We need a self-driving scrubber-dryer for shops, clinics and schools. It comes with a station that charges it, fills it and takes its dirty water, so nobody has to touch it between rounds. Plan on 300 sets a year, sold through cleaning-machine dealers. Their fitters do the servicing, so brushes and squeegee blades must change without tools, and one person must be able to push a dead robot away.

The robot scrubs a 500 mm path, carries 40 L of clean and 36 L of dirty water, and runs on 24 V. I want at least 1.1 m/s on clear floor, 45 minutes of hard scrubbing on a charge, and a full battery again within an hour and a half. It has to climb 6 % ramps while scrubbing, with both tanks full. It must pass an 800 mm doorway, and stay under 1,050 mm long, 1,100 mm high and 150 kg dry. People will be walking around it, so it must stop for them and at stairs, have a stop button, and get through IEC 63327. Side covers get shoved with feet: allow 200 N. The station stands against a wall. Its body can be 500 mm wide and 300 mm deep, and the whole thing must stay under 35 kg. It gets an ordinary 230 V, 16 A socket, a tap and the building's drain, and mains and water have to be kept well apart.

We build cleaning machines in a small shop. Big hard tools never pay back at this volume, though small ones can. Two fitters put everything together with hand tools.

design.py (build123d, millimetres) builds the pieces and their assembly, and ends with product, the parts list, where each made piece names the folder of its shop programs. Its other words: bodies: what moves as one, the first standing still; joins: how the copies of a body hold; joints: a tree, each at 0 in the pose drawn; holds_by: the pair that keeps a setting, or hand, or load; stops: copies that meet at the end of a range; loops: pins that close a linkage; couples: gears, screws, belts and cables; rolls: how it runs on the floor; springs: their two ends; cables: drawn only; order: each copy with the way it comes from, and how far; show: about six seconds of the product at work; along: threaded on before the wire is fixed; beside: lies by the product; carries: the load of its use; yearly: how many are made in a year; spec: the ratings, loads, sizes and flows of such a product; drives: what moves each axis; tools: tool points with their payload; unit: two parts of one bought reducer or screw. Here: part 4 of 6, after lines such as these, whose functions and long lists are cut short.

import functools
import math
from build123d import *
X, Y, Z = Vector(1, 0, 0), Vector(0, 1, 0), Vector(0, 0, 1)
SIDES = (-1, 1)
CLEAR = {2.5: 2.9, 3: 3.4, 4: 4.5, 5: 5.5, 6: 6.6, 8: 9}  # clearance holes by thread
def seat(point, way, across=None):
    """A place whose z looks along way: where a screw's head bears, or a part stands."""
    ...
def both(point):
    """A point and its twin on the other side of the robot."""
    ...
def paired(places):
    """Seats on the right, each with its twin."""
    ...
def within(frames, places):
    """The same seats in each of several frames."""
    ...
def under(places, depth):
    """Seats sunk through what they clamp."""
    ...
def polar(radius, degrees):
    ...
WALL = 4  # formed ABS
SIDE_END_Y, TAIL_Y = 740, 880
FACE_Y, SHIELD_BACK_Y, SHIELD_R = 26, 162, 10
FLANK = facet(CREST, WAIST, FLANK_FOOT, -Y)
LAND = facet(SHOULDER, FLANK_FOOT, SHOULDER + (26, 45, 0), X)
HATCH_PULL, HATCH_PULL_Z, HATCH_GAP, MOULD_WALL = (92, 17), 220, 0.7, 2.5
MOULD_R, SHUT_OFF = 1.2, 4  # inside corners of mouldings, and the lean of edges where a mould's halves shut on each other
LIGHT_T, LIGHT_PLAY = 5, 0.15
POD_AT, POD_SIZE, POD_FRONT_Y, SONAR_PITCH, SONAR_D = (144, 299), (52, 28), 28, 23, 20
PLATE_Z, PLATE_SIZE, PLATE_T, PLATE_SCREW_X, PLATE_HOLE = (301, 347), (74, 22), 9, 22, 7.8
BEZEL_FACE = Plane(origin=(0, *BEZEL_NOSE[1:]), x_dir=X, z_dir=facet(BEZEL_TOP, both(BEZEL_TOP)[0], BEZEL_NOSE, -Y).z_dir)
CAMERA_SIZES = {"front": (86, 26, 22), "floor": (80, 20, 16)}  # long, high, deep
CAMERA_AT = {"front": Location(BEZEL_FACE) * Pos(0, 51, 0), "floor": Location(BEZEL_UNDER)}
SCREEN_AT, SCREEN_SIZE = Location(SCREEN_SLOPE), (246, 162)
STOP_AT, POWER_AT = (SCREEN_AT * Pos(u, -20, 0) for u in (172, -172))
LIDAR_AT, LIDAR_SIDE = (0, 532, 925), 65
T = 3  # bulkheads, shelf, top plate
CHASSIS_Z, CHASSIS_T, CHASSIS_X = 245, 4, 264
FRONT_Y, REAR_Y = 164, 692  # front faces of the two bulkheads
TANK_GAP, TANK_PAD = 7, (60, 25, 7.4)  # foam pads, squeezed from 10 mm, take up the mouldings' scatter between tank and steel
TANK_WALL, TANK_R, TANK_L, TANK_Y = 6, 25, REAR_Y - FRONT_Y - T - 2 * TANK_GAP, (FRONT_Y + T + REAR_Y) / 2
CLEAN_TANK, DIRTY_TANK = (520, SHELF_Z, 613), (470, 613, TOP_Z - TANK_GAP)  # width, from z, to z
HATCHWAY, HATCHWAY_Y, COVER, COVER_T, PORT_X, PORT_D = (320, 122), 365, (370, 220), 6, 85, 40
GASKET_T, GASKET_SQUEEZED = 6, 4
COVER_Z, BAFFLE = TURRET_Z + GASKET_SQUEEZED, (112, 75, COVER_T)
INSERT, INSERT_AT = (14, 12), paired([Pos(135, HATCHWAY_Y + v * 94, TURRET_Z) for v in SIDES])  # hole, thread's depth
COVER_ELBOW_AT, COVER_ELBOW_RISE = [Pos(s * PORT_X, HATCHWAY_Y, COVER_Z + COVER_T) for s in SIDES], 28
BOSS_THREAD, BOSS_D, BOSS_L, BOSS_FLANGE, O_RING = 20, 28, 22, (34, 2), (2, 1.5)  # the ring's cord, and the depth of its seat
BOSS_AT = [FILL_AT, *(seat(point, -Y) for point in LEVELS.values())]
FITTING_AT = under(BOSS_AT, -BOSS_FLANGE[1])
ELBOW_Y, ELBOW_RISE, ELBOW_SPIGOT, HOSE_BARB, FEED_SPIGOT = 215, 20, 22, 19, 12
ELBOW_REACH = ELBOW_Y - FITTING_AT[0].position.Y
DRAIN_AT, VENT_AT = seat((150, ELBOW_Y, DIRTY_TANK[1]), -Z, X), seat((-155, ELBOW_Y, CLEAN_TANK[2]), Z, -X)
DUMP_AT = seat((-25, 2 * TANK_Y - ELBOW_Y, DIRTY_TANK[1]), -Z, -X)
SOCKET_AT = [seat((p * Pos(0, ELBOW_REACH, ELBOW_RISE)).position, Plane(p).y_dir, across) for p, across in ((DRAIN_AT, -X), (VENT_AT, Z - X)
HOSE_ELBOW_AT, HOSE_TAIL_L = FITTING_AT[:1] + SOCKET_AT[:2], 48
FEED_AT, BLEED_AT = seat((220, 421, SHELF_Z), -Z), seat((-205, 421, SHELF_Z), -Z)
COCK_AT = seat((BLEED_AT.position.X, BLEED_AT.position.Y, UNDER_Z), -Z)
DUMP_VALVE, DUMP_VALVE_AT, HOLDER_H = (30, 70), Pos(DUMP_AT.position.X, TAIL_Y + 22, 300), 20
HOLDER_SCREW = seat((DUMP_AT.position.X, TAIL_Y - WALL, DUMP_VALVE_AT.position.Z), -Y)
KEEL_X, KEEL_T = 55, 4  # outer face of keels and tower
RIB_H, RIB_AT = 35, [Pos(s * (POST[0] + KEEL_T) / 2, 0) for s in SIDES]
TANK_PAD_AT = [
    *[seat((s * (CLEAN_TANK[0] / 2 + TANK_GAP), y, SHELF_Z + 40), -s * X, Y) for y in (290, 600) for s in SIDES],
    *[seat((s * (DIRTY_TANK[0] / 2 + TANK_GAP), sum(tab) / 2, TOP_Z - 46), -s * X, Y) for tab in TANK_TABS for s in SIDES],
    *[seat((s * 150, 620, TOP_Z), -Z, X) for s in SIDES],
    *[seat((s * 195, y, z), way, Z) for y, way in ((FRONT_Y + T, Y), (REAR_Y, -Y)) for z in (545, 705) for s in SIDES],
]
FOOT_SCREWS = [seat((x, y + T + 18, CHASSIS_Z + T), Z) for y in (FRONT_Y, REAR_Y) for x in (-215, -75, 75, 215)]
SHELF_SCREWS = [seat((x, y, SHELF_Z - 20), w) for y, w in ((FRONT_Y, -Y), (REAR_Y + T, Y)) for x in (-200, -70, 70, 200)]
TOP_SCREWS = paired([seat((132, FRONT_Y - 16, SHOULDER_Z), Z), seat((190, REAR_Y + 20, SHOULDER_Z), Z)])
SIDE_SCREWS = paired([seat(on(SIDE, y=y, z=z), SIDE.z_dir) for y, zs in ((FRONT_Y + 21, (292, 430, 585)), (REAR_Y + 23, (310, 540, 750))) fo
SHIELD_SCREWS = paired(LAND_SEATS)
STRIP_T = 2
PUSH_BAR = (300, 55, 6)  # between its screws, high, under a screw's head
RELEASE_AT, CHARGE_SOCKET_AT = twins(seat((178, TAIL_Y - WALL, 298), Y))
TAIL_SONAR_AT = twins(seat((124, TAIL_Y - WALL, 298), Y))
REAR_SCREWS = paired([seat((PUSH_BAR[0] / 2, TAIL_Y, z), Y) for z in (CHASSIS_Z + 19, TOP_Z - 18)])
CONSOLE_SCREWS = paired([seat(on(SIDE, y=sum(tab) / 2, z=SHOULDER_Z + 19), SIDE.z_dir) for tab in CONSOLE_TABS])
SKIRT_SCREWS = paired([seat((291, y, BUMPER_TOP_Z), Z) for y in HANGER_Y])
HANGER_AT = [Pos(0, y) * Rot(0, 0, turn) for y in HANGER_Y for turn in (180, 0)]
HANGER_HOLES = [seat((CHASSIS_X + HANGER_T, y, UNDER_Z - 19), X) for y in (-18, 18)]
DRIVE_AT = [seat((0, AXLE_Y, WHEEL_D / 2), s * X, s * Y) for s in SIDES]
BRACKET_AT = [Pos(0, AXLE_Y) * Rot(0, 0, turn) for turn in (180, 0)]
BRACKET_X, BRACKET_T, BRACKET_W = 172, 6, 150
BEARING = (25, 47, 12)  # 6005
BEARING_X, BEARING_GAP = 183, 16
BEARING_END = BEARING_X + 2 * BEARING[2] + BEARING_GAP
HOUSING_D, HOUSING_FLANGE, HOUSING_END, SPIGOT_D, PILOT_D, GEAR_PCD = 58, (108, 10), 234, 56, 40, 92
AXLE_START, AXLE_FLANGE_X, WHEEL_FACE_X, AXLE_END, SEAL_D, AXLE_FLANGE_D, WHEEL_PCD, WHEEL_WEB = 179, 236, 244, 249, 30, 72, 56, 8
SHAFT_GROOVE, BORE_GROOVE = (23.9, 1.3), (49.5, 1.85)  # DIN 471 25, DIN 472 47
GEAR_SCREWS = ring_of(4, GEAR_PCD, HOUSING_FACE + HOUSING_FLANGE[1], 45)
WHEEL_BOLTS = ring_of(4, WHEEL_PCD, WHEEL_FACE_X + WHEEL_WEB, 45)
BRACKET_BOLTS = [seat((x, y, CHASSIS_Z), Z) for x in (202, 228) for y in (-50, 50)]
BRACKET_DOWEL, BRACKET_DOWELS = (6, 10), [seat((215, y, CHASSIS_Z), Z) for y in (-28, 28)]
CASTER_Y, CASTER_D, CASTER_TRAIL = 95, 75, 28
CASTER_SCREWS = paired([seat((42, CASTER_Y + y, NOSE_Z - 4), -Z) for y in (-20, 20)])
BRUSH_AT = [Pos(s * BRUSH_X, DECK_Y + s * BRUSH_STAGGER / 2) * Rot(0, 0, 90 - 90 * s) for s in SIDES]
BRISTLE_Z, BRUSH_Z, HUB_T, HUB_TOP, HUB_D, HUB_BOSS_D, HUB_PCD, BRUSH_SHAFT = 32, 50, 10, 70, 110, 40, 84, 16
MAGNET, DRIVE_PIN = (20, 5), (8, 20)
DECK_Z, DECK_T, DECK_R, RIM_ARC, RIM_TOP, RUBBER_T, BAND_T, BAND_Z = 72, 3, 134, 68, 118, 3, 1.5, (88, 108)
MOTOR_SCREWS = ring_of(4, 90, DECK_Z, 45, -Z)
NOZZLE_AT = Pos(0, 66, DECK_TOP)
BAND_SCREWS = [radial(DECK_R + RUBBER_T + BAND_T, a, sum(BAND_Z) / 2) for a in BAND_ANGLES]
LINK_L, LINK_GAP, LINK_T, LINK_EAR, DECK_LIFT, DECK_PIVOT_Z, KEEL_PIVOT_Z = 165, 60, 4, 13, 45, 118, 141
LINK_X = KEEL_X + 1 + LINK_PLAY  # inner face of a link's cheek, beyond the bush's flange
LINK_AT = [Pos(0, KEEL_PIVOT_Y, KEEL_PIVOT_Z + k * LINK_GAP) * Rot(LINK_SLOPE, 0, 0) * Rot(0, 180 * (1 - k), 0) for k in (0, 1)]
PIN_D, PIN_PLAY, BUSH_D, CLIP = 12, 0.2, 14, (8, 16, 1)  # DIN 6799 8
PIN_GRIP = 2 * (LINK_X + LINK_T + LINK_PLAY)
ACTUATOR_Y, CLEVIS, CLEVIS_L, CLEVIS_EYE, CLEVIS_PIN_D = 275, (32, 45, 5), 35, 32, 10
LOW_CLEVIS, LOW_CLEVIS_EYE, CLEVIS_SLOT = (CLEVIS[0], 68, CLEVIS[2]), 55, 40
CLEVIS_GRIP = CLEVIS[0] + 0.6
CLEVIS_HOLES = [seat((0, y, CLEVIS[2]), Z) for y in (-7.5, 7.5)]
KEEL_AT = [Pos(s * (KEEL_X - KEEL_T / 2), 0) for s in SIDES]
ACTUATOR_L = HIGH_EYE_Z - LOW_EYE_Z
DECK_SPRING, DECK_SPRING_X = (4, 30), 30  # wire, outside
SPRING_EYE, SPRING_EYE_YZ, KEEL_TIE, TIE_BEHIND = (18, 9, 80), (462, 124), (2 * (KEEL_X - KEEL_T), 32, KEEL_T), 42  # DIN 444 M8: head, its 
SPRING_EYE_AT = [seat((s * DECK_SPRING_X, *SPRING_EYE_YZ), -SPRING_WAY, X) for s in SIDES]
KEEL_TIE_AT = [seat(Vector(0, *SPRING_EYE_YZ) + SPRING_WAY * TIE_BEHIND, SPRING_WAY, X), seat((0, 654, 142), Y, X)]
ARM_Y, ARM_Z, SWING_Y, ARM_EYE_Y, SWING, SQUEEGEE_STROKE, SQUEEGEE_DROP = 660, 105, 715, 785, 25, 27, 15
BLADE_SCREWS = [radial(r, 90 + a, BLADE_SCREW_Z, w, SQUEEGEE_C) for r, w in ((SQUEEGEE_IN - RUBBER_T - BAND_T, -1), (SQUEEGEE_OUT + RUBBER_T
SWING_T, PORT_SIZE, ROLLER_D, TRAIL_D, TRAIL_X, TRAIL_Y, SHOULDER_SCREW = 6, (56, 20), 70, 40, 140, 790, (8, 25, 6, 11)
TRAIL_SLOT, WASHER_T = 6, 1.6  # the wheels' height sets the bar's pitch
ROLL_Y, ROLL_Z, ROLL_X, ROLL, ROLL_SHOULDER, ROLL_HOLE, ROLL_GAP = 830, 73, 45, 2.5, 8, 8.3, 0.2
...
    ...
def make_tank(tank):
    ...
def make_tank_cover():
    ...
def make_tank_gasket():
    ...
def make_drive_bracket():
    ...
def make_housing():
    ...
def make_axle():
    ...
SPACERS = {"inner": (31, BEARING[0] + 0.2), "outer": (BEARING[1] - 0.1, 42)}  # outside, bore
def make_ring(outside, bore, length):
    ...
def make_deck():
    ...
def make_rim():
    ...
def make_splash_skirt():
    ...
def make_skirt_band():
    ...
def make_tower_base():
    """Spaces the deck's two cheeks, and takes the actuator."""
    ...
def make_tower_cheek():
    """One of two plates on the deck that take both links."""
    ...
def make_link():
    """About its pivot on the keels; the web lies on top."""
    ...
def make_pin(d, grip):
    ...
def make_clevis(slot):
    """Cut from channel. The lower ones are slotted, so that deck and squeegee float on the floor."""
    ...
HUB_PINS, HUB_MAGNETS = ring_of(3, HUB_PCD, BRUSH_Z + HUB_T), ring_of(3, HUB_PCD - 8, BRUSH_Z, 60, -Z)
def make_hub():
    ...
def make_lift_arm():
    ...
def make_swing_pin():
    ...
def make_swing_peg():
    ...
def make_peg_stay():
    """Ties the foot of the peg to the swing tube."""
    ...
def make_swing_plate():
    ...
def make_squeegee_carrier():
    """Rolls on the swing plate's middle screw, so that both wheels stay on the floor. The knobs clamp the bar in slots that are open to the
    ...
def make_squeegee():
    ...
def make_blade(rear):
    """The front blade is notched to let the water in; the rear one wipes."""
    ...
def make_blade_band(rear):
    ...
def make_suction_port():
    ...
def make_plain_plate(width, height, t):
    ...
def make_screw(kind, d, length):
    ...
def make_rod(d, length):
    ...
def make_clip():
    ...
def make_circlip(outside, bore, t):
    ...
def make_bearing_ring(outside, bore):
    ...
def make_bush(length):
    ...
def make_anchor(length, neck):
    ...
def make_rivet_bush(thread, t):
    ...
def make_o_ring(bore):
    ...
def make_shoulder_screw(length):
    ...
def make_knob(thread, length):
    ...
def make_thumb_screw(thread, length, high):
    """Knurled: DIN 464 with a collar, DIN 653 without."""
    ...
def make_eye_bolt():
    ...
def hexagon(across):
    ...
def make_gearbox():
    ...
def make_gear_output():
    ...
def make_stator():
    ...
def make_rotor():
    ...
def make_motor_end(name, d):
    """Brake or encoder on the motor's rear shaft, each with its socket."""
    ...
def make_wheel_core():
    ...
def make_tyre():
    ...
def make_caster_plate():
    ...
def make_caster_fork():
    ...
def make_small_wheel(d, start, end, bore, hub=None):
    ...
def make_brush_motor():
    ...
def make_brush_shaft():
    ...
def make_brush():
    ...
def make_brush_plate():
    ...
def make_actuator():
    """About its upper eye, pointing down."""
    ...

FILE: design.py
def make_actuator_rod():
    with BuildPart() as ram:
        rod(20, -ACTUATOR_L - 10, -56 - DECK_LIFT - 5)
        rod(CLEVIS_PIN_D + 0.1, -20, 20, seat((0, 0, -ACTUATOR_L), X), Mode.SUBTRACT)
    return ram.part


def make_blower():
    with BuildPart() as blower:
        turned([(0, 0), (146, 0), (146, -72), (110, -80), (88, -84), (88, -155), (70, -165), (0, -165)])
        rod(36, 0, 44)
        rod(38, -19, 19, seat((0, 0, 44), -Y))
        rod(32, 19, 45, seat((0, 0, 44), -Y))  # for 32 mm hose, as is the exhaust
        rod(40, 40, 96, seat((0, EXHAUST_XY[1], -52), -X))
        rod(48, -150, -30, Pos(*EXHAUST_XY))  # foam-lined exhaust
        rod(32, -EXHAUST_L, -150, Pos(*EXHAUST_XY))
        turned([(0, -10), (132, -10), (132, -62), (10.1, -62), (10.1, -88), (52, -88), (52, -140), (0, -140)], mode=Mode.SUBTRACT)
        rod(30, -10, 44, mode=Mode.SUBTRACT)
        rod(28, -14, 45, seat((0, 0, 44), -Y), Mode.SUBTRACT)
        rod(18, 40, 92, seat((0, EXHAUST_XY[1], -52), -X), Mode.SUBTRACT)
        rod(28, -EXHAUST_L, -40, Pos(*EXHAUST_XY), Mode.SUBTRACT)
        drill(BLOWER_MOUNTS, 5, 9)
    return blower.part


def make_impeller():
    with BuildPart() as impeller:
        rod(10, -130, -14)
        rod(50, -139.95, -88.05)
        for z in (-30, -56):
            rod(124, z, z + 2)
            for k in range(7):
                pad(Rot(0, 0, k * 360 / 7) * Pos(20, 8) * Rot(0, 0, 35), oblong(0, 40, -0.6, 0.6), z + 2, z + 14)
    return impeller.part


def make_mount():
    with BuildPart() as mount:
        rod(20, 0, MOUNT_H)
        rod(5, -7, 0)
        rod(5, MOUNT_H - 7, MOUNT_H, mode=Mode.SUBTRACT)
    return mount.part


def sealing_collar(thread, high):
    """A fitting's hexagon, with the seat of its O-ring."""
    pad(Plane.XY, hexagon(thread + 10), 0, high)
    pocket(Plane.XY, disc(thread + 5) - disc(thread), 0, O_RING[1])


def make_elbow(spigot, length, hose, rise):
    """A hose elbow that is screwed into a wall; its barb points along y."""
    barb, bore = seat((0, 0, rise), Y), 0.75 * hose
    with BuildPart() as elbow:
        rod(spigot, -length, 0)
        sealing_collar(spigot, 6)
        rod(hose + 3, 3, rise + hose / 2 + 1.5)
        rod(hose, 0, hose / 2 + 26, barb)
        rod(bore + 1, -length, rise, mode=Mode.SUBTRACT)
        rod(bore, -hose / 4, hose / 2 + 26, barb, Mode.SUBTRACT)
    return elbow.part


def make_socket_elbow():
    """Welded into a tank. Its socket looks along y, and takes its hose fitting through the bulkhead, so that the hose clip lies in the open."""
    socket = seat((0, 0, ELBOW_RISE), Y)
    with BuildPart() as elbow:
        rod(ELBOW_SPIGOT, -TANK_WALL, ELBOW_RISE)
        rod(ELBOW_SPIGOT + 12, 0, 3)
        rod(BOSS_D, -13, ELBOW_REACH, socket)
        rod(16, -TANK_WALL, ELBOW_RISE, mode=Mode.SUBTRACT)
        rod(17, -9, ELBOW_REACH, socket, Mode.SUBTRACT)
        rod(BOSS_THREAD, ELBOW_REACH - BOSS_L - 2, ELBOW_REACH, socket, Mode.SUBTRACT)
    return elbow.part


def make_hose_tail():
    with BuildPart() as tail:
        rod(BOSS_THREAD, -BOSS_L, 0)
        sealing_collar(BOSS_THREAD, 16)
        rod(HOSE_BARB, 16, HOSE_TAIL_L)
        rod(15, -BOSS_L, HOSE_TAIL_L, mode=Mode.SUBTRACT)
    return tail.part


def make_dump_valve():
    d, length = DUMP_VALVE
    with BuildPart() as valve:
        turned([(15, -length / 2), (24, -length / 2), (24, -16), (d, -14), (d, 14), (HOSE_BARB, 16), (HOSE_BARB, length / 2), (15, length / 2)])
        block(-4, 4, 10, 26, -28, -20, 2)
        block(-22, 22, 22, 28, -29, -19, 2)
    return valve.part


def make_hose_holder():
    d, back = DUMP_VALVE[0], HOLDER_SCREW.position.Y + WALL - DUMP_VALVE_AT.position.Y
    with BuildPart() as holder:
        pad(Plane.XY, (disc(d + 5) + oblong(-12, 12, back, 0) - disc(d) - oblong(-13.5, 13.5, 0, d)).faces()[0], -HOLDER_H / 2, HOLDER_H / 2)
        drill([seat((0, back, 0), -Y)], 5, 6.5)
    return holder.part


def make_nipple(spigot, length, collar):
    with BuildPart() as nipple:
        rod(spigot, -length, 0)
        pad(Plane.XY, collar, 0, 6)
        rod(8, 6, 24)
        rod(4.5, -length, 24, mode=Mode.SUBTRACT)
    return nipple.part


def make_tank_boss():
    flange_d, t = BOSS_FLANGE
    with BuildPart() as boss:
        turned([(BOSS_THREAD, t), (flange_d, t), (flange_d, 0), (BOSS_D, 0), (BOSS_D, -BOSS_L), (BOSS_THREAD, -BOSS_L)])
    return boss.part


def make_tank_insert():
    """Blind, so that no air gets in; its flange sets the gasket's squeeze."""
    (d, depth), top = INSERT, GASKET_SQUEEZED
    with BuildPart() as insert:
        turned([(0, -depth), (d, -depth), (d, 0), (24, 0), (24, top), (6, top), (6, top - depth), (0, top - depth)])
    return insert.part


def make_level_switch():
    thread = BOSS_L + BOSS_FLANGE[1]
    with BuildPart() as switch:
        turned([(0, -80), (14, -80), (14, -36), (8, -34), (8, -thread), (BOSS_THREAD, -thread), (BOSS_THREAD, 0), (0, 0)])
        sealing_collar(BOSS_THREAD, 12)
    return switch.part


def make_cage(d, depth, slots, slot):
    """Strainer basket or float cage; it screws on to the elbow under the tank's cover."""
    with BuildPart() as cage:
        turned([(PORT_D, 0), (d, 0), (d, -depth), (0, -depth), (0, -depth + 2), (d - 4, -depth + 2), (d - 4, -10), (PORT_D, -10)])
        for k in range(slots // 2):
            pocket(Rot(0, 0, 360 / slots * k) * Location(Plane.YZ), stadium(depth - 20, slot, 0, -depth / 2 - 4, 90), -d, d)
    return cage.part


def make_ball(d):
    with BuildPart() as ball:
        Sphere(d / 2)
    return ball.part


def make_battery():
    length, width, height = BATTERY
    with BuildPart() as battery:
        block(-length / 2, length / 2, -width / 2, width / 2, 0, height, 6)
        fillet(battery.faces().sort_by(Axis.Z)[-1].edges(), 4)
        block(length / 2, length / 2 + 22, 0, 56, 120, 150, 3)  # 120 A plug
        block(-length / 2 - 12, -length / 2, 30, 50, 125, 145, 2)  # CAN socket
    return battery.part


def make_unit(name):
    """A boxed unit with its ears, and its fins, ports or terminals."""
    (length, width, height), _ = UNITS[name]
    with BuildPart() as unit:
        block(-length / 2 - 14, length / 2 + 14, -min(width, 50) / 2, min(width, 50) / 2, 0, EAR_T, 4)
        if name == "Feed pump":
            block(0, length / 2, -width / 2, width / 2, EAR_T, height, 6)
            rod(44, -length / 2, 0, seat((0, 0, 24), X))
            for x in (14, 36):
                rod(8, height, height + 14, Pos(x, 0))
        elif name == "Feed valve":
            block(-length / 2, length / 2, -width / 2, width / 2, EAR_T, 24, 3)
            rod(28, 24, height, Pos(-10, 0))
            rod(8, 24, 38, Pos(16, 0))
            for x in (-9, 9):
                rod(8, 0, width / 2 + 14, seat((x, 0, 14), Y))
        else:
            block(-length / 2, length / 2, -width / 2, width / 2, EAR_T, height, 4)
        if name == "Drain valve":
            inlet = seat((0, 0, FRONT_Y - SPOUT_Y), Y)
            outlet = seat((0, 6 - width / 2, FRONT_Y - SPOUT_Y), (0, -polar(1, 25)[0], polar(1, 25)[1]))  # aimed forward, well inside the station's tray
            for d, mode in ((HOSE_BARB, Mode.ADD), (14, Mode.SUBTRACT)):
                rod(d, 3 - width / 2, width / 2 + 24, inlet, mode)
                rod(d, -3, 36, outlet, mode)
        if name == "Fill valve":
            rod(10, -width / 2 - 16, width / 2 + 16, seat((0, 0, DRY_Z - SHEET - PIPE_LOW_Z), Y))
        if name == "Drain pump":
            for y in (-18, 18):
                rod(WASTE_BARB, height, height + 16, Pos(-32, y))
        if name == "Contactor":
            for y in (-16, 16):
                rod(8, height, height + 10, Pos(0, y))
        if name in ("Computer", "Traction driver", "Converter", "Charger"):
            for x in range(-int(length / 2) + 10, int(length / 2) - 8, 10):
                block(x, x + 5, -width, width, height - 7, height, mode=Mode.SUBTRACT)
            for v in SIDES:
                block(-length / 2 + 12, length / 2 - 12, v * width / 2, v * (width / 2 + 6), 8, 20)  # rows of keyed sockets
        drill(UNIT_HOLES[name], CLEAR[4], EAR_T)
    return unit.part


def make_board():
    with BuildPart() as board:
        block(-BOARD[0] / 2, BOARD[0] / 2, -BOARD[1] / 2, BOARD[1] / 2, 0, BOARD_T)
        drill([Pos(u, v, BOARD_T) for u, v in BOARD_HOLES], 3.2)
    return board.part


def board_cover_form(inset):
    w, h, depth = BOARD_COVER
    with BuildPart(mode=Mode.PRIVATE) as form:
        drafted(Plane.XY, grown(oblong(-w / 2, w / 2, -h / 2, h / 2, 8), -inset) if inset else oblong(-w / 2, w / 2, -h / 2, h / 2, 8), 0, depth - inset, 1)
        fillet(form.faces().sort_by(Axis.Z)[-1].edges(), 5 - inset)
    return form.part


def cover_notch():
    width, high = COVER_NOTCH
    return shape(mirrored([(width / 2, -1), (width / 2 - (high + 1) * math.tan(math.radians(SHUT_OFF)), high)]), [0, 5, 5, 0])


def make_board_cover():
    """Keeps drips and spray off a board."""
    with BuildPart() as cover:
        add(board_cover_form(0))
        for ear in COVER_EARS:
            drafted(Pos(ear.position.X, ear.position.Y), oblong(-9, 9, -10, 10, 3), 0, EAR_T, 1)
        add(board_cover_form(MOULD_WALL), mode=Mode.SUBTRACT)
        pocket(FRONT, cover_notch(), BOARD[1] / 2, BOARD_COVER[1])
        drill(COVER_EARS, CLEAR[4], EAR_T)
    return cover.part


def make_camera(name):
    depth = CAMERA_SIZES[name][2]
    with BuildPart() as camera:
        pad(Plane.XY, camera_outline(name), -depth, 1.5)
        pocket(Plane.XY, camera_outline(name, -3), 0, 1.5)
        drill(CAMERA_HOLES[name], 3, 8)
    return camera.part


def make_camera_glass(name):
    with BuildPart() as glass:
        pad(Plane.XY, camera_outline(name, -3), 0, 1)
        for x, d in ((-22, 9), (-6, 4), (4, 6), (22, 9)):
            pocket(Plane.XY, disc(d, x) - disc(d - 1.5, x), 0.6, 1)
    return glass.part


def make_sonar_case():
    with BuildPart() as case:
        turned([(0, -22), (SONAR_D, -22), (SONAR_D, 0), (SONAR_D + 1.5, 0), (SONAR_D + 1.5, 1), (15, 1), (15, -3), (0, -3)])
    return case.part


def make_lidar_base():
    half = LIDAR_SIDE / 2
    with BuildPart() as base:
        block(-half, half, -half, half, 0, 33, 6)
        rod(46, 33, 37)
        drill(LIDAR_HOLES, 3, T + 7)
    return base.part


def make_lidar_dome():
    with BuildPart() as dome:
        with BuildSketch(Plane.XZ):
            with BuildLine():
                Polyline((0, 60), (0, 37), (20, 37), (20, 40))
                RadiusArc((20, 40), (0, 60), -20)
            make_face()
        revolve(axis=Axis.Z)
    return dome.part


def make_scanner():
    """The low 2D lidar, hung head down on the nose post."""
    with BuildPart() as scanner:
        block(-22, 22, -3, 0, 200, 230)
        block(-22, 22, -52, 0, 168, 214, 0)
        turned([(0, 128), (18, 128), (24, 146), (36, 152), (36, 168), (0, 168)], Pos(0, -28))
        drill([SCANNER_AT.inverse() * p for p in SCANNER_SCREWS], CLEAR[4], 3)
    return scanner.part


def make_drop_sensor():
    with BuildPart() as sensor:
        block(-33, 33, -6.5, 6.5, -DROP_EAR, 0, 3)
        block(-21, 21, -6.5, 6.5, -14, -DROP_EAR, 2)
        pad(Plane.XY, stadium(*DROP_LAMP), 0, 7.5)
        drill(DROP_HOLES, CLEAR[2.5], DROP_EAR)
    return sensor.part


def make_bumper_switch():
    with BuildPart() as switch:
        block(-7, 7, -18, 18, 0, 12, 1)
        drill(SWITCH_HOLES, CLEAR[3], 12)
    return switch.part


def hinge_sector(start, end, r0, r1, x0, x1):
    section = Rot(-start, 0, 0) * oblong(x0, x1, r0, r1)
    return revolve(section, -Axis.X, end - start)


def make_hinge_leaf(side):
    """side 1: the fixed leaf with pin and stop; -1: the leaf under the lid."""
    half, top = HINGE_W / 2, 0 if side > 0 else -LID_BRACE[2]
    with BuildPart() as leaf:
        block(-half, half, side * 10, side * 30, top - LEAF_T, top, 2)
        for x0, x1 in ((-half, -half / 2), (half / 2, half)) if side > 0 else ((0.1 - half / 2, half / 2 - 0.1),):
            block(x0, x1, 0, side * 11.5, -3, 0)
            block(x0, x1, side * 9, side * 11.5, top - LEAF_T, 0)
            rod(9, x0, x1, seat((0, 0, 0), X))
            hinge_sector(*((34 + LID_SWING, 141) if side > 0 else (24, 34)), 4, 8.5, x0, x1)
        rod(4, -half, half, seat((0, 0, 0), X), Mode.ADD if side > 0 else Mode.SUBTRACT)
        if side > 0:
            hinge_sector(34 + LID_SWING, 141, 5, 8.5, -half, half)
        drill(LEAF_HOLES[side][::2], CLEAR[4], 10)
        drill(LEAF_HOLES[side][1:2], 4 if side > 0 else CLEAR[4], 10)
    return leaf.part


def make_screen():
    w, h = SCREEN_SIZE
    with BuildPart() as screen:
        block(-w / 2 - 10, w / 2 + 10, -h / 2, h / 2, -WALL - 22, -WALL, 6)
        pad(Plane.XY, grown(screen_window(), -1), -WALL, 0)
        drill(SCREEN_HOLES, 4, 13)
    return screen.part


def make_panel_part(thread, wall, head, body):
    """A button, lamp or gland in a panel, with a head of the given profile and a thread for its nut."""
    with BuildPart() as part:
        rod(thread, -wall - body, 0)
        turned([(0, 0), *head, (0, head[-1][1])])
    return part.part


def make_nut(thread, across, high):
    with BuildPart() as nut:
        pad(Plane.XY, hexagon(across) - disc(thread), 0, high)
    return nut.part


def make_lug():
    with BuildPart() as lug:
        pad(Plane.XY, disc(8), 0, 0.8)
        block(0, 9, -2, 2, 0, 0.8)
        rod(4.5, 8, LUG_L, seat((0, 0, 2.4), X))
        drill([Pos(0, 0, 0.8)], 4.3, 0.8)
    return lug.part


def make_power_lug():
    """An angled tube lug for 10 mm2."""
    with BuildPart() as lug:
        pad(Plane.XY, stadium(LUG_SIDE + 11, 12, (LUG_SIDE - 1) / 2) - disc(5.3), 0, LUG_T)
        rod(8, LUG_T, LUG_H, Pos(LUG_SIDE, 0))
    return lug.part


def make_handle():
    with BuildPart() as handle:
        pad(Plane.XZ, oblong(-56, 56, 0, 30, [0, 0, 12, 12]) - oblong(-40, 40, -1, 21, [0, 0, 6, 6]), -9, 9)
        drill(HANDLE_HOLES, 5, 13)
    return handle.part


def make_push_bar():
    pitch, high, under_head = PUSH_BAR
    with BuildPart() as bar:
        pad(Plane.XZ, oblong(-pitch / 2 - 14, pitch / 2 + 14, 0, high, [0, 0, 22, 22]) - oblong(14 - pitch / 2, pitch / 2 - 14, -1, high - 20, [0, 0, 10, 10]), -12, 12)
        holes = [Pos(s * pitch / 2, 0, under_head) for s in SIDES]
        drill(holes, CLEAR[5], under_head)
        drill(holes, 11, 0, high)
    return bar.part


def make_breaker():
    with BuildPart() as breaker:
        block(-26, 26, -48, 48, 0, 16, 5)
        pad(Plane.YZ, shape([(-42, 16), (40, 16), (32, 29), (-38, 32)], [0, 0, 5, 5]), -21, 21)
        drill(BREAKER_HOLES, 4, 11)
    return breaker.part


def make_inlet():
    """A brass elbow with the inlet filter that hangs from it."""
    down = seat((0, 0, 20), -Y)
    with BuildPart() as inlet:
        rod(16, -18, 0)
        pad(Plane.XY, hexagon(26), 0, 6)
        rod(20, 6, 31)
        turned([(0, 0), (17, 0), (17, 16), (24, 18), (24, 84), (27, 85), (27, 96), (16, 98), (16, 112), (0, 112)], down)
        rod(8, -18, 22, mode=Mode.SUBTRACT)
        rod(6, 0, 112, down, Mode.SUBTRACT)
    return inlet.part


def make_plug():
    with BuildPart() as plug:
        turned([(0, 0), (11, 0), (14, 18), (34, 30), (36, 34), (36, 52), (0, 52)])
        for s in SIDES:
            rod(4.8, 52, 71, Pos(0, s * 9.5))  # CEE 7/7
    return plug.part


def make_wall_buffer():
    with BuildPart() as buffer:
        rod(BUFFER[0], 0, BUFFER[1])
        rod(BUFFER_THREAD[0], 0, BUFFER_THREAD[1], mode=Mode.SUBTRACT)
    return buffer.part


def make_foot():
    with BuildPart() as foot:
        turned([(0, 0), (38, 0), (38, 6), (30, ST_FOOT_Z), (8, ST_FOOT_Z), (8, 40), (0, 40)])
    return foot.part


def make_pan():
    w, length, depth = PAN
    with BuildPart() as pan:
        block(-w / 2, w / 2, -length / 2, length / 2, 0, 1, 14)
        block(-w / 2 + 10, w / 2 - 10, -length / 2 + 10, length / 2 - 10, -depth, 0, 20)
        block(-w / 2 + 11, w / 2 - 11, -length / 2 + 11, length / 2 - 11, -depth + 1, 1, 19, Mode.SUBTRACT)
    return pan.part


def make_beacon():
    with BuildPart() as beacon:
        pad(Plane.XY, stadium(*BEACON[:2]), -BEACON[2], 0)
    return beacon.part


def make_detent():
    d, length = DETENT
    with BuildPart() as detent:
        rod(d, TRAY_PLAY, length)
        rod(DETENT_COLLAR[0], TRAY_PLAY, TRAY_PLAY + DETENT_COLLAR[1])
        with Locations((0, 0, 3)):
            Sphere(3)
    return detent.part


# ---------------------------------------------------------------- where the copies stand
HERE, ALONG_Y = [Location()], seat((0, 0, 0), Y)


def on_axles(*distances):
    return within(DRIVE_AT, [Pos(0, 0, x) for x in distances])


def hooked(a, b, d, other=None):
    """The ends of a tension spring between two pins of that diameter, or of that and another."""
    way = (b - a).normalized()
    return a + way * d / 2, b - way * (other or d) / 2


DECK_SPRING_ENDS = [hooked(eye.position, PIVOTS[3] + X * eye.position.X, SPRING_EYE[0], PIN_D) for eye in SPRING_EYE_AT]
CENTRING_ENDS = [hooked(a, b, ANCHOR_D) for a, b in zip(both((*ARM_ANCHOR, CENTRING_Z)), both((*PLATE_ANCHOR, CENTRING_Z)))]
TERMINALS = PLATE_SCREWS[1::2] + within([STATION], BAR_SCREWS[::3])  # minus below, plus above
DECK_SPRING_L, CENTRING_L = ((b - a).length for a, b in (DECK_SPRING_ENDS[0], CENTRING_ENDS[0]))

# Screws: standard, thread, length, seats
SCREWS = {
    "Foot screw": ("ISO7380", 5, 10, FOOT_SCREWS),
    "Shelf screw": ("ISO7380", 5, 10, SHELF_SCREWS),
    "Top screw": ("ISO7380", 5, 10, TOP_SCREWS),
    "Side screw": ("ISO7380", 5, 10, SIDE_SCREWS),
    "Shield screw": ("ISO7380", 4, 10, SHIELD_SCREWS[:2]),
    "Strip screw": ("ISO7380", 4, 12, [p * Pos(0, 0, STRIP_T) for p in SHIELD_SCREWS[2:]]),
    "Rear screw": ("ISO7380", 5, 10, REAR_SCREWS[:2]),
    "Push bar screw": ("ISO7380", 5, 16, under(REAR_SCREWS[2:], -PUSH_BAR[2])),
    "Holder screw": ("ISO7380", 5, 10, [HOLDER_SCREW]),
    "Console screw": ("ISO7380", 5, 10, CONSOLE_SCREWS),
    "Hanger screw": ("ISO7380", 4, 10, within(HANGER_AT, HANGER_HOLES)),
    "Bumper screw": ("ISO7380", 4, 10, BUMPER_SCREWS),
    "Gear screw": ("ISO4762", 6, 25, within(DRIVE_AT, GEAR_SCREWS)),
    "Wheel screw": ("ISO4762", 8, 16, within(DRIVE_AT, WHEEL_BOLTS)),
    "Bracket screw": ("ISO7380", 8, 20, within(BRACKET_AT, BRACKET_BOLTS)),
    "Caster screw": ("ISO7380", 6, 10, CASTER_SCREWS),
    "Motor screw": ("ISO7380", 6, 12, within(BRUSH_AT, MOTOR_SCREWS)),
    "Hub screw": ("ISO4762", 6, 16, within(BRUSH_AT, [seat((0, 0, BRUSH_Z - 2), -Z)])),
    "Band screw": ("ISO7380", 4, 10, within(BRUSH_AT, BAND_SCREWS)),
    "Port screw": ("ISO7380", 4, 12, PORT_SCREWS),
    "Clevis screw": ("ISO7380", 4, 10, within(LOW_CLEVIS_AT, CLEVIS_HOLES)),
    "Guide screw": ("ISO4762", 5, 30, within(GUIDE_AT, GUIDE_HOLES)),
    "Rod screw": ("ISO7380", 5, 12, within(GUIDE_AT, [seat((0, -T, 0), -Y)])),
    "Drop screw": ("ISO7045", 2.5, 5, within(DROP_AT, DROP_HOLES)),
    "Switch screw": ("ISO7045", 3, 16, within([*SWITCH_AT, STATION * DOCK_SWITCH_AT], SWITCH_HOLES)),
    "Scanner screw": ("ISO7380", 4, 8, SCANNER_SCREWS),
    "Plate screw": ("ISO4762", 5, 16, PLATE_SCREWS),
    "Bezel screw": ("TAPPING", 3.5, 13, BEZEL_SCREWS),
    "Camera screw": ("ISO7045", 3, 6, [CAMERA_AT[name] * p for name in CAMERA_AT for p in CAMERA_HOLES[name]]),
    "Funnel screw": ("ISO7045", 3, 6, FUNNEL_SCREWS),
    "Sill screw": ("ISO7045", 2.5, 6, SILL_SCREWS),
    "Fascia screw": ("ISO7045", 3, 5, within(FASCIA_AT, FASCIA_HOLES)),
    "Hinge screw": ("ISO7380", 4, 8, HINGE_SCREWS),
    "Post screw": ("ISO7380", 4, 12, POST_SCREWS),
    "Lid screw": ("ISO7380", 4, 8, LID_SCREWS),
    "Screen screw": ("ISO7380", 4, 10, SCREEN_SCREWS),
    "Lidar screw": ("ISO7045", 3, 8, within([Pos(*LIDAR_AT)], LIDAR_HOLES)),
    "Mount screw": ("ISO7380", 5, 8, within([BLOWER_AT * Pos(0, 0, MOUNT_H + T)], BLOWER_MOUNTS)),
    "Clamp screw": ("ISO7380", 5, 10, CLAMP_SCREWS),
    "Unit screw": ("ISO7380", 4, 8, FLOOR_EARS),
    "Board screw": ("ISO7045", 3, 6, within([*BOARD_AT, STATION * STATION_BOARD_AT], [Pos(u, v, BOARD_T) for u, v in BOARD_HOLES])),
    "Stand screw": ("ISO7380", 5, 12, within([STATION], STAND_SCREWS)),
    "Dock screw": ("TAPPING", 3.5, 13, within([STATION], DOCK_SCREWS)),
    "Bar screw": ("ISO4762", 5, 20, within([STATION], BAR_SCREWS)),
    "Sleeve screw": ("TAPPING", 4.2, 16, within([STATION], SLEEVE_SCREWS)),
    "Arm screw": ("TAPPING", 4.2, 9.5, [STATION * ARM_SCREW]),
    "Hood screw": ("TAPPING", 3.5, 9.5, within([STATION], HOOD_SCREWS)),
    "Back screw": ("TAPPING", 4.2, 9.5, within([STATION], BACK_SCREWS)),
    "Handle screw": ("ISO7380", 5, 10, within([STATION], within(HANDLE_AT, HANDLE_HOLES))),
    "Breaker screw": ("ISO7380", 4, 8, within([STATION * BREAKER_AT], BREAKER_HOLES)),
    "Buffer screw": ("ISO7380", 8, 10, within([STATION], BUFFER_SCREWS)),
}

# Rivet bushes, where the sheet is thinner than the thread: thread, sheet, the piece that takes them, seats
BUSHES = {
    "Chassis bush": (5, CHASSIS_T, "Chassis", under(FOOT_SCREWS + CLAMP_SCREWS, T) + under(REAR_SCREWS[:2], WALL)),
    "Front bush": (5, T, "Front bulkhead", under(TOP_SCREWS[:2], T) + under(SIDE_SCREWS[:6], WALL)),
    "Tab bush": (4, T, "Front bulkhead", under(SHIELD_SCREWS, WALL)),
    "Rear bush": (5, T, "Rear bulkhead", under(TOP_SCREWS[2:], T) + under(SIDE_SCREWS[6:], WALL)),
    "Shelf bush": (5, T, "Shelf", under(SHELF_SCREWS, T)),
    "Top bush": (5, T, "Top plate", under(CONSOLE_SCREWS + REAR_SCREWS[2:], WALL)),
    "Carrier bush": (4, T, "Carrier", under(BUMPER_SCREWS, WALL)),
    "Bracket bush": (5, T, "Dock bracket", under(within(GUIDE_AT[2:], GUIDE_HOLES), GUIDE_BLOCK[2]) + within([STATION], under(STAND_SCREWS, CLEAT_T))),
}

# M4 studs, where the far side must stay flush: length, the piece that takes them, seats
STUDS = {
    "Front stud": (12, "Front bulkhead", under(FRONT_EARS, EAR_T + T)),
    "Rear stud": (12, "Rear bulkhead", under(REAR_EARS, EAR_T + T)),
    "Mast stud": (12, "Top plate", under(MAST_SCREWS, 2 * T)),
    "Post stud": (15, "Top plate", under(within(HINGE_POST_AT, HINGE_POST_FEET), HINGE_POST[1] + T)),
    "Shelf stud": (15, "Shelf", under(within(HIGH_CLEVIS_AT[:1], CLEVIS_HOLES), CLEVIS[2] + T)),
    "Clevis stud": (15, "Rear bulkhead", under(within(HIGH_CLEVIS_AT[1:], CLEVIS_HOLES), CLEVIS[2] + T)),
    "Partition stud": (12, "Partition", within([STATION], under(PARTITION_EARS, EAR_T + SHEET))),
    "Pump stud": (12, "Station floor", within([STATION], under(PUMP_EARS, EAR_T + SHEET))),
}

PLACES = {
    # covers and trim
    "Shield": HERE,
    "Left panel": HERE,
    "Right panel": HERE,
    "Rear cover": HERE,
    "Lid": HERE,
    "Lid brace": HERE,
    "Console": HERE,
    "Bumper": HERE,
    "Left skirt": HERE,
    "Right skirt": HERE,
    "Skirt screw": SKIRT_SCREWS,
    "Bezel": HERE,
    "Bezel face": [Location(BEZEL_FACE)],
    "Left pod": HERE,
    "Right pod": HERE,
    "Left liner": HERE,
    "Right liner": HERE,
    "Hatch": HERE,
    "Long light": flat_twins(FLANK.offset(0.5 - LIGHT_T / 2)),
    "Short light": flat_twins(FRONT.offset(0.5 - FACE_Y - LIGHT_T / 2)),
    "Shoulder strip": flat_twins(LAND.offset(STRIP_T / 2)),
    "Lower plate": PLATE_AT[:1],
    "Upper plate": PLATE_AT[1:],
    "Insulator": HERE,
    "Funnel": HERE,
    "Flap": [FLAP_AT],
    "Fascia": FASCIA_AT,
    # frame and tanks
    "Chassis": HERE,
    "Keel": KEEL_AT,
    "Keel tie": KEEL_TIE_AT,
    "Nose post": HERE,
    "Nose plate": HERE,

    "Front bulkhead": HERE,
    "Rear bulkhead": HERE,
    "Shelf": HERE,
    "Top plate": HERE,
    "Mast": HERE,
    "Hinge post": HINGE_POST_AT,
    "Skirt hanger": HANGER_AT,
    "Rib": RIB_AT,
    "Battery stop": [seat((0, BATTERY_Y + BATTERY[1] / 2 + 1, CHASSIS_Z + BATTERY_STOP[1] / 2), Y, X)],
    "Battery rail": BATTERY_RAIL_AT,
    "Battery clamp": CLAMP_AT,
    "Carrier": HERE,
    "Drive bracket": BRACKET_AT,
    "Bracket dowel": under(within(BRACKET_AT, BRACKET_DOWELS), BRACKET_DOWEL[1]),
    "Guide block": GUIDE_AT,
    "Guide rod": within(GUIDE_AT, [ALONG_Y]),
    "Guide spring": within(GUIDE_AT, [ALONG_Y]),
    "Clean tank": HERE,
    "Dirty tank": HERE,
    "Tank cover": HERE,
    "Baffle": [seat((-COVER_T / 2, HATCHWAY_Y, COVER_Z - BAFFLE[1] / 2), X, Y)],
    "Tank gasket": HERE,
    "Tank pad": TANK_PAD_AT,
    # wheel drives and caster
    "Housing": DRIVE_AT,
    "Axle": DRIVE_AT,
    "Inner spacer": on_axles(BEARING_X + BEARING[2]),
    "Outer spacer": on_axles(BEARING_X + BEARING[2]),
    "Bearing inner": on_axles(BEARING_X, BEARING_END - BEARING[2]),
    "Bearing outer": on_axles(BEARING_X, BEARING_END - BEARING[2]),
    "Bore circlip": on_axles(BEARING_END),
    "Shaft circlip": on_axles(BEARING_X - 1.2),
    "Shaft seal": on_axles(HOUSING_END - 8),
    "Gearbox": DRIVE_AT,
    "Gear output": DRIVE_AT,
    "Stator": DRIVE_AT,
    "Rotor": DRIVE_AT,
    "Brake": DRIVE_AT,
    "Encoder": DRIVE_AT,
    "Wheel core": DRIVE_AT,
    "Tyre": DRIVE_AT,
    "Caster plate": HERE,
    "Caster fork": HERE,
    "Caster wheel": [seat((0, CASTER_Y + CASTER_TRAIL, CASTER_D / 2), X)],
    # brush deck
    "Deck": HERE,
    "Rim": BRUSH_AT,
    "Tower base": HERE,
    "Tower cheek": KEEL_AT,
    "Splash skirt": BRUSH_AT,
    "Skirt band": BRUSH_AT,
    "Link": LINK_AT,
    "Pivot pin": [seat(p, X) for p in PIVOTS],
    "Clevis pin": [seat(p, X) for pair in EYES for p in pair],
    "High clevis": HIGH_CLEVIS_AT,
    "Low clevis": LOW_CLEVIS_AT,
    "Deck spring": [seat(a, b - a) for a, b in DECK_SPRING_ENDS],
    "Spring eye": SPRING_EYE_AT,
    "Eye nut": under(SPRING_EYE_AT, TIE_BEHIND) + [p * Rot(180, 0, 0) for p in under(SPRING_EYE_AT, TIE_BEHIND + KEEL_T)],
    "Brush hub": BRUSH_AT,
    "Pivot bush": [seat(p + X * s * LINK_X, -s * X) for p in PIVOTS for s in SIDES],
    "Pivot clip": [seat(p + X * s * PIN_GRIP / 2, s * X, Z) for p in PIVOTS for s in SIDES],
    "Clevis clip": [seat(p + X * s * CLEVIS_GRIP / 2, s * X, -Y) for pair in EYES for p in pair for s in SIDES],
    "Guide clip": within(GUIDE_AT, [seat((0, GUIDE_SPRING_L + GUIDE_BLOCK[1], 0), Y, -Z)]),
    "Actuator": ACTUATOR_AT,
    "Actuator rod": ACTUATOR_AT,
    "Brush motor": BRUSH_AT,
    "Brush shaft": BRUSH_AT,
    "Drive pin": within(BRUSH_AT, [p * Pos(0, 0, -DRIVE_PIN[1]) for p in HUB_PINS]),
    "Magnet": within(BRUSH_AT, [p * Pos(0, 0, -MAGNET[1]) for p in HUB_MAGNETS]),
    "Hub washer": within(BRUSH_AT, [Pos(0, 0, BRUSH_Z - 2)]),
    "Brush": BRUSH_AT,
    "Brush plate": BRUSH_AT,
    "Nozzle": within(BRUSH_AT, [NOZZLE_AT]),
    "Nozzle nut": under(within(BRUSH_AT, [NOZZLE_AT]), DECK_T + 4),
    # squeegee
    "Lift arm": HERE,
    "Swing tube": [Pos(0, SWING_Y, SWING_TOP + 1)],
    "Swing pin": [Pos(0, SWING_Y)],
    "Swing peg": [Pos(0, SWING_Y + PEG_R)],
    "Peg stay": HERE,
    "Swing plate": HERE,
    "Squeegee carrier": HERE,
    "Squeegee": HERE,
    "Front blade": HERE,
    "Rear blade": HERE,
    "Front band": HERE,
    "Rear band": HERE,
    "Suction port": HERE,
    "Centring spring": [seat(a, b - a, (b - a).cross(s * Z)) for s, (a, b) in zip(SIDES, CENTRING_ENDS)],
    "Swing bush": [seat((0, SWING_Y, SWING_TOP + 1), -Z), Pos(0, SWING_Y, SWING_TUBE_TOP)],
    "Swing clip": [seat((0, SWING_Y, SWING_CLIP_Z), Z, -Y)],
    "Spring anchor": paired([seat((*ARM_ANCHOR, CENTRING_Z + 18), -Z), Pos(*PLATE_ANCHOR, CENTRING_Z - 18)]),
    "Squeegee knob": SQUEEGEE_KNOBS,
    "Blade screw": BLADE_SCREWS,
    "End roller": ROLLER_AT,
    "Trail wheel": TRAIL_AT,
    "Shoulder screw": ROLLER_AT + TRAIL_AT,
    "Roll screw": ROLL_AT,
    "Roll washer": under(ROLL_AT, WASHER_T - ROLL_SHOULDER),
    "Trail washer": under(TRAIL_AT, WASHER_T),
    "Trail nut": [p * Rot(180, 0, 0) for p in under(TRAIL_AT, WASHER_T + SWING_T)],
    # water and air
    "Blower": [BLOWER_AT],
    "Impeller": [BLOWER_AT],
    "Blower mount": within([BLOWER_AT], BLOWER_MOUNTS),
    "Cover elbow": COVER_ELBOW_AT,
    "Cover ring": under(COVER_ELBOW_AT, -O_RING[1] / 2),
    "Strainer": under(COVER_ELBOW_AT[:1], COVER_T),
    "Float cage": under(COVER_ELBOW_AT[1:], COVER_T),
    "Float ball": under(COVER_ELBOW_AT[1:], COVER_T + 73),
    "Cover knob": under(INSERT_AT, -GASKET_SQUEEZED - COVER_T),
    "Tank insert": INSERT_AT,
    "Tank boss": BOSS_AT,
    "Boss ring": under(FITTING_AT + SOCKET_AT, -O_RING[1] / 2),
    "Fill elbow": HOSE_ELBOW_AT,
    "Level switch": FITTING_AT[1:],
    "Drain elbow": [DRAIN_AT, DUMP_AT],
    "Vent elbow": [VENT_AT],
    "Feed nipple": [FEED_AT, BLEED_AT],
    "Hose tail": SOCKET_AT[2:],
    "Dump valve": [DUMP_VALVE_AT],
    "Hose holder": [DUMP_VALVE_AT],
    "Drain cock": [COCK_AT],
    "Cock nut": under([COCK_AT], CHASSIS_T + 5),
    # electrics
    "Battery": [Pos(0, BATTERY_Y, BATTERY_Z)],
    "Clamp pad": within(CLAMP_AT, [CLAMP_PAD]),
    "Computer": UNITS["Computer"][1],
    "Drain valve": UNITS["Drain valve"][1],
    "Traction driver": UNITS["Traction driver"][1],
    "Contactor": UNITS["Contactor"][1],
    "Converter": UNITS["Converter"][1],
    "Main fuse": UNITS["Main fuse"][1],
    "Tail box": UNITS["Tail box"][1],
    "Shield box": [SHIELD_BOX_AT],
    "Feed pump": UNITS["Feed pump"][1],
    "Feed valve": UNITS["Feed valve"][1],
    "Control board": BOARD_AT[:1],
    "Power board": BOARD_AT[1:],
    "Board cover": BOARD_BAYS,
    "Cable bushing": [*BUSHING_AT, STATION * WASTE_WAY_AT],
    "Standoff": STANDOFF_AT + within([STATION], STATION_STANDOFFS),
    "Front camera": [CAMERA_AT["front"]],
    "Front camera glass": [CAMERA_AT["front"]],
    "Floor camera": [CAMERA_AT["floor"]],
    "Floor camera glass": [CAMERA_AT["floor"]],
    "Sonar": SONAR_AT + TAIL_SONAR_AT,
    "Sonar face": under(SONAR_AT + TAIL_SONAR_AT, 3),
    "Dock eye": [DOCK_EYE * Pos(0, 0, -18)],
    "Long lamp": lamp_places(FLANK, (131, 712), (67, 419)),
    "Short lamp": lamp_places(FRONT.offset(-FACE_Y), (61, 343), (96, 297)),
    "Lidar": [Pos(*LIDAR_AT)],
    "Lidar dome": [Pos(*LIDAR_AT)],
    "Scanner": [SCANNER_AT],
    "Drop sensor": DROP_AT,
    "Bumper switch": SWITCH_AT,
    "Screen": [SCREEN_AT],
    "Stop button": [STOP_AT],
    "Power button": [POWER_AT],
    "Release knob": [RELEASE_AT],
    "Charging socket": [CHARGE_SOCKET_AT],
    "Button nut": under([STOP_AT, POWER_AT], WALL + 6) + under([RELEASE_AT, CHARGE_SOCKET_AT], CHASSIS_T + 6),
    "Push bar": [seat((0, TAIL_Y, REAR_SCREWS[2].position.Z), Y, X)],
    "Hinge": HINGE_AT,
    "Hinge leaf": HINGE_AT,
    "Flap pin": within(FLAP_PINS + FLAP_STOPS, [Pos(0, 0, -FLAP_PIN[1])]),
    "Plate sleeve": under(PLATE_SCREWS, LUG_T + WALL + INSULATOR_T),
    "Bar sleeve": within([STATION], under(BAR_SCREWS, LUG_T + T + BAR_SPRING_L)),
    "Power lug": [seat(p.position, Y, s * X) for p, s in zip(under(TERMINALS, LUG_T), (1, 1, -1, 1))],
    "Plate washer": under(PLATE_SCREWS[::2] + within([STATION], BAR_SCREWS[1:3]), LUG_T),
    # nuts
    "Bracket nut": [p * Rot(180, 0, 0) for p in under(within(BRACKET_AT, BRACKET_BOLTS), CHASSIS_T + BRACKET_T)],
    "Unit nut": FRONT_EARS + REAR_EARS,
    "Clevis nut": within(HIGH_CLEVIS_AT, CLEVIS_HOLES),
    "Mast nut": MAST_SCREWS + within(HINGE_POST_AT, HINGE_POST_FEET),
    # station
    "Station front": [STATION],
    "Station left": [STATION],
    "Station right": [STATION],
    "Plinth": [STATION],
    "Station floor": [STATION],
    "Station back": [STATION],
    "Partition": [STATION],
    "Spout": [STATION],
    "Hood lip": [STATION],
    "Hood": [STATION],
    "Foot plate": [STATION],
    "Dock bracket": [STATION],
    "Cleat": [STATION * Pos(0, 0, DOCK_SHELF_Z - T - CLEAT_T / 2) * Rot(0, turn, 0) for turn in (180, 0)],
    "Fill pipe": [STATION],
    "Reflector": [STATION * seat((0, PLINTH_Y, sum(REFLECTOR_Z) / 2), -Y, X)],
    "Marker": [STATION * seat((0, 0, MARKER_Z), -Y, X)],
    "Dock block": [STATION],
    "Dock slide": [STATION],
    "Dock bar": [STATION * seat((0, -DOCK_REACH, z), -Y, X) for z in PLATE_Z],
    "Bar spring": within([STATION], under(BAR_SCREWS, LUG_T + T + BAR_SPRING_L)),
    "Tray": [STATION * TRAY_AT],
    "Tray end": [STATION * TRAY_AT],
    "Tray sleeve": [STATION],
    "Waste elbow": [STATION * WASTE_AT],
    "Waste nut": under([STATION * WASTE_AT], SHEET + 6),
    "Handle": within([STATION], HANDLE_AT),
    "Breaker": [STATION * BREAKER_AT],
    "Water inlet": [STATION * INLET_AT],
    "Gland": [STATION * GLAND_AT],
    "Mains plug": [STATION * PLUG_AT],
    "Station lamp": [STATION * ST_LAMP_AT],
    "Panel nut": within([STATION], [*under([INLET_AT, GLAND_AT, ST_LAMP_AT], SHEET + 5), *under([PAN_SENSOR_AT], T + 5)]),
    "Foot": within([STATION], ST_FEET),
    "Dock bushing": [STATION * DOCK_WAY_AT],
    "Partition bushing": [STATION * DRY_WAY_AT],
    "Partition strip": [STATION],
    "Wall buffer": within([STATION], BUFFER_AT),
    "Earth stud": within([STATION], under(EARTH_AT, SHEET)),
    "Earth washer": [STATION * p for p in EARTH_AT],
    "Earth lug": [STATION * p * Pos(0, 0, 0.5) for p in EARTH_AT],
    "Earth nut": [STATION * p * Pos(0, 0, 1.3) for p in EARTH_AT],
    "Foot nut": within([STATION * Pos(0, 0, FOOT_PLATE[0] - 6.8)], ST_FEET),
    "Station nut": within([STATION], PARTITION_EARS + PUMP_EARS),
    "Waste pan": [STATION * PAN_AT],
    "Charger": within([STATION], UNITS["Charger"][1]),
    "Station supply": within([STATION], UNITS["Station supply"][1]),
    "Station board": [STATION * STATION_BOARD_AT],
    "Dock switch": [STATION * DOCK_SWITCH_AT],
    "Dock magnet": under([STATION * DOCK_MAGNET_AT], DOCK_MAGNET_SEAT),
    "Pan sensor": [STATION * PAN_SENSOR_AT],
    "Tray switch": [STATION * TRAY_SWITCH_AT],
    "Tray detent": [STATION * DETENT_AT],
    "Beacon": [STATION * BEACON_AT],
    "Fill valve": within([STATION], UNITS["Fill valve"][1]),
    "Drain pump": within([STATION], UNITS["Drain pump"][1]),
    **{name: sizes[-1] for name, sizes in (SCREWS | BUSHES | STUDS).items()},
}


def placed(name, piece):
    return [place * piece for place in PLACES[name]]


def screws(name):
    return placed(name, make_screw(*SCREWS[name][:3]))


def bushes(name):
    return placed(name, make_rivet_bush(*BUSHES[name][:2]))


def studs(name):
    return placed(name, make_rod(4, STUDS[name][0]))


if __name__ == "__main__":
    assembly = Compound(children=[
        *placed("Shield", make_shield()),  # Shield
        *placed("Left panel", make_side_panel(-1)),  # Left panel
        *placed("Right panel", make_side_panel(1)),  # Right panel
        *placed("Rear cover", make_rear_cover()),  # Rear cover
        *placed("Lid", make_lid()),  # Lid
        *placed("Lid brace", make_lid_brace()),  # Lid brace
        *placed("Console", make_console()),  # Console
        *placed("Bumper", make_bumper()),  # Bumper
        *placed("Left skirt", make_side_skirt(-1)),  # Left skirt
        *placed("Right skirt", make_side_skirt(1)),  # Right skirt
        *placed("Skirt screw", make_thumb_screw(4, 8, 3.5)),  # Skirt screw
        *placed("Bezel", make_bezel()),  # Bezel
        *placed("Bezel face", make_bezel_face()),  # Bezel face
        *placed("Left pod", make_pod(-1)),  # Left pod
        *placed("Right pod", make_pod(1)),  # Right pod
        *placed("Left liner", make_liner(-1)),  # Left liner
        *placed("Right liner", make_liner(1)),  # Right liner
        *placed("Hatch", make_hatch()),  # Hatch
        *placed("Long light", make_long_light()),  # Long light
        *placed("Short light", make_short_light()),  # Short light
        *placed("Shoulder strip", make_shoulder_strip()),  # Shoulder strip
        *placed("Lower plate", make_plate(False)),  # Lower plate
        *placed("Upper plate", make_plate(True)),  # Upper plate
        *placed("Insulator", make_insulator()),  # Insulator
        *placed("Funnel", make_funnel()),  # Funnel
        *placed("Flap", make_flap()),  # Flap
        *placed("Fascia", make_fascia()),  # Fascia
        *placed("Chassis", make_chassis()),  # Chassis
        *placed("Keel", make_keel()),  # Keel
        *placed("Keel tie", make_keel_tie()),  # Keel tie
        *placed("Nose post", make_post()),  # Nose post
        *placed("Nose plate", make_nose_plate()),  # Nose plate
        *placed("Front bulkhead", make_front_bulkhead()),  # Front bulkhead
        *placed("Rear bulkhead", make_rear_bulkhead()),  # Rear bulkhead
        *placed("Shelf", make_shelf()),  # Shelf
        *placed("Top plate", make_top_plate()),  # Top plate
        *placed("Mast", make_mast()),  # Mast
        *placed("Hinge post", make_hinge_post()),  # Hinge post
        *placed("Skirt hanger", make_hanger()),  # Skirt hanger
        *placed("Rib", make_rib()),  # Rib
        *placed("Battery stop", make_plain_plate(*BATTERY_STOP)),  # Battery stop
        *placed("Battery rail", make_plain_plate(*BATTERY_RAIL)),  # Battery rail
        *placed("Battery clamp", make_battery_clamp()),  # Battery clamp
        *placed("Carrier", make_carrier()),  # Carrier
        *placed("Drive bracket", make_drive_bracket()),  # Drive bracket
        *placed("Bracket dowel", make_rod(*BRACKET_DOWEL)),  # Bracket dowel
        *placed("Guide block", make_guide_block()),  # Guide block
        *placed("Guide rod", make_guide_rod()),  # Guide rod
        *placed("Guide spring", make_spring(GUIDE_SPRING, GUIDE_SPRING_L)),  # Guide spring
        *placed("Clean tank", make_tank(CLEAN_TANK)),  # Clean tank
        *placed("Dirty tank", make_tank(DIRTY_TANK)),  # Dirty tank
        *placed("Tank cover", make_tank_cover()),  # Tank cover
        *placed("Baffle", make_plain_plate(*BAFFLE)),  # Baffle
        *placed("Tank gasket", make_tank_gasket()),  # Tank gasket
        *placed("Tank pad", make_plain_plate(*TANK_PAD)),  # Tank pad
        *placed("Housing", make_housing()),  # Housing
        *placed("Axle", make_axle()),  # Axle
        *placed("Inner spacer", make_ring(*SPACERS["inner"], BEARING_GAP)),  # Inner spacer
        *placed("Outer spacer", make_ring(*SPACERS["outer"], BEARING_GAP)),  # Outer spacer
        *placed("Bearing inner", make_bearing_ring(32, BEARING[0])),  # Bearing inner
        *placed("Bearing outer", make_bearing_ring(BEARING[1], 32.6)),  # Bearing outer
        *placed("Bore circlip", make_circlip(BORE_GROOVE[0], 42, 1.75)),  # Bore circlip
        *placed("Shaft circlip", make_circlip(31, SHAFT_GROOVE[0], 1.2)),  # Shaft circlip
        *placed("Shaft seal", make_ring(BEARING[1], SEAL_D, 7)),  # Shaft seal
        *placed("Gearbox", make_gearbox()),  # Gearbox
        *placed("Gear output", make_gear_output()),  # Gear output
        *placed("Stator", make_stator()),  # Stator
        *placed("Rotor", make_rotor()),  # Rotor
        *placed("Brake", make_motor_end("brake", 58)),  # Brake
        *placed("Encoder", make_motor_end("encoder", 50)),  # Encoder
        *placed("Wheel core", make_wheel_core()),  # Wheel core
        *placed("Tyre", make_tyre()),  # Tyre
        *placed("Caster plate", make_caster_plate()),  # Caster plate
        *placed("Caster fork", make_caster_fork()),  # Caster fork
        *placed("Caster wheel", make_small_wheel(CASTER_D, -15.8, 15.8, 10)),  # Caster wheel
        *placed("Deck", make_deck()),  # Deck
        *placed("Rim", make_rim()),  # Rim
        *placed("Tower base", make_tower_base()),  # Tower base
        *placed("Tower cheek", make_tower_cheek()),  # Tower cheek
        *placed("Splash skirt", make_splash_skirt()),  # Splash skirt
        *placed("Skirt band", make_skirt_band()),  # Skirt band
        *placed("Link", make_link()),  # Link
        *placed("Pivot pin", make_pin(PIN_D, PIN_GRIP)),  # Pivot pin
        *placed("Clevis pin", make_pin(CLEVIS_PIN_D, CLEVIS_GRIP)),  # Clevis pin
        *placed("High clevis", make_clevis(0)),  # High clevis
        *placed("Low clevis", make_clevis(CLEVIS_SLOT)),  # Low clevis
        *placed("Deck spring", make_spring(DECK_SPRING, DECK_SPRING_L)),  # Deck spring
        *placed("Spring eye", make_eye_bolt()),  # Spring eye
        *placed("Eye nut", make_nut(8, 13, 6.8)),  # Eye nut
        *placed("Brush hub", make_hub()),  # Brush hub
        *placed("Pivot bush", make_bush(LINK_T)),  # Pivot bush
        *placed("Pivot clip", make_clip()),  # Pivot clip
        *placed("Clevis clip", make_clip()),  # Clevis clip
        *placed("Guide clip", make_clip()),  # Guide clip
        *placed("Actuator", make_actuator()),  # Actuator
        *placed("Actuator rod", make_actuator_rod()),  # Actuator rod
        *placed("Brush motor", make_brush_motor()),  # Brush motor
        *placed("Brush shaft", make_brush_shaft()),  # Brush shaft
        *placed("Drive pin", make_rod(*DRIVE_PIN)),  # Drive pin
        *placed("Magnet", make_rod(*MAGNET)),  # Magnet
        *placed("Hub washer", make_ring(22, 6.6, 2)),  # Hub washer
        *placed("Brush", make_brush()),  # Brush
        *placed("Brush plate", make_brush_plate()),  # Brush plate
        *placed("Nozzle", make_nipple(8, 9, hexagon(12))),  # Nozzle
        *placed("Nozzle nut", make_nut(8, 13, 4)),  # Nozzle nut
        *placed("Lift arm", make_lift_arm()),  # Lift arm
        *placed("Swing tube", make_ring(SWING_TUBE_D, BUSH_D, SWING_TUBE_TOP - SWING_TOP - 1)),  # Swing tube
        *placed("Swing pin", make_swing_pin()),  # Swing pin
        *placed("Swing peg", make_swing_peg()),  # Swing peg
        *placed("Peg stay", make_peg_stay()),  # Peg stay
        *placed("Swing plate", make_swing_plate()),  # Swing plate
        *placed("Squeegee carrier", make_squeegee_carrier()),  # Squeegee carrier
        *placed("Squeegee", make_squeegee()),  # Squeegee
        *placed("Front blade", make_blade(False)),  # Front blade
        *placed("Rear blade", make_blade(True)),  # Rear blade
        *placed("Front band", make_blade_band(False)),  # Front band
        *placed("Rear band", make_blade_band(True)),  # Rear band
        *placed("Suction port", make_suction_port()),  # Suction port
        *placed("Centring spring", make_spring(CENTRING_SPRING, CENTRING_L)),  # Centring spring
        *placed("Swing bush", make_bush(9)),  # Swing bush
        *placed("Swing clip", make_clip()),  # Swing clip
        *placed("Spring anchor", make_anchor(25, 18)),  # Spring anchor
        *placed("Squeegee knob", make_knob(8, 20)),  # Squeegee knob
        *placed("Blade screw", make_thumb_screw(5, 12, 11.5)),  # Blade screw
        *placed("End roller", make_small_wheel(ROLLER_D, 8, 24.5, 8, (0.3, 24.7))),  # End roller

        *placed("Trail wheel", make_small_wheel(TRAIL_D, 4, 21, 8, (0.3, 24.7))),  # Trail wheel
        *placed("Shoulder screw", make_shoulder_screw(SHOULDER_SCREW[1])),  # Shoulder screw
        *placed("Roll screw", make_shoulder_screw(ROLL_SHOULDER)),  # Roll screw
        *placed("Roll washer", make_ring(16, 8.4, WASHER_T)),  # Roll washer
        *placed("Trail washer", make_ring(12, 6.4, WASHER_T)),  # Trail washer
        *placed("Trail nut", make_nut(6, 10, 3)),  # Trail nut
        *placed("Blower", make_blower()),  # Blower
        *placed("Impeller", make_impeller()),  # Impeller
        *placed("Blower mount", make_mount()),  # Blower mount
        *placed("Cover elbow", make_elbow(PORT_D, COVER_T + 10, 32, COVER_ELBOW_RISE)),  # Cover elbow
        *placed("Cover ring", make_o_ring(PORT_D)),  # Cover ring
        *placed("Strainer", make_cage(114, 56, 36, 3)),  # Strainer
        *placed("Float cage", make_cage(62, 100, 12, 9)),  # Float cage
        *placed("Float ball", make_ball(50)),  # Float ball
        *placed("Cover knob", make_knob(6, 16)),  # Cover knob
        *placed("Tank insert", make_tank_insert()),  # Tank insert
        *placed("Tank boss", make_tank_boss()),  # Tank boss
        *placed("Boss ring", make_o_ring(BOSS_THREAD)),  # Boss ring
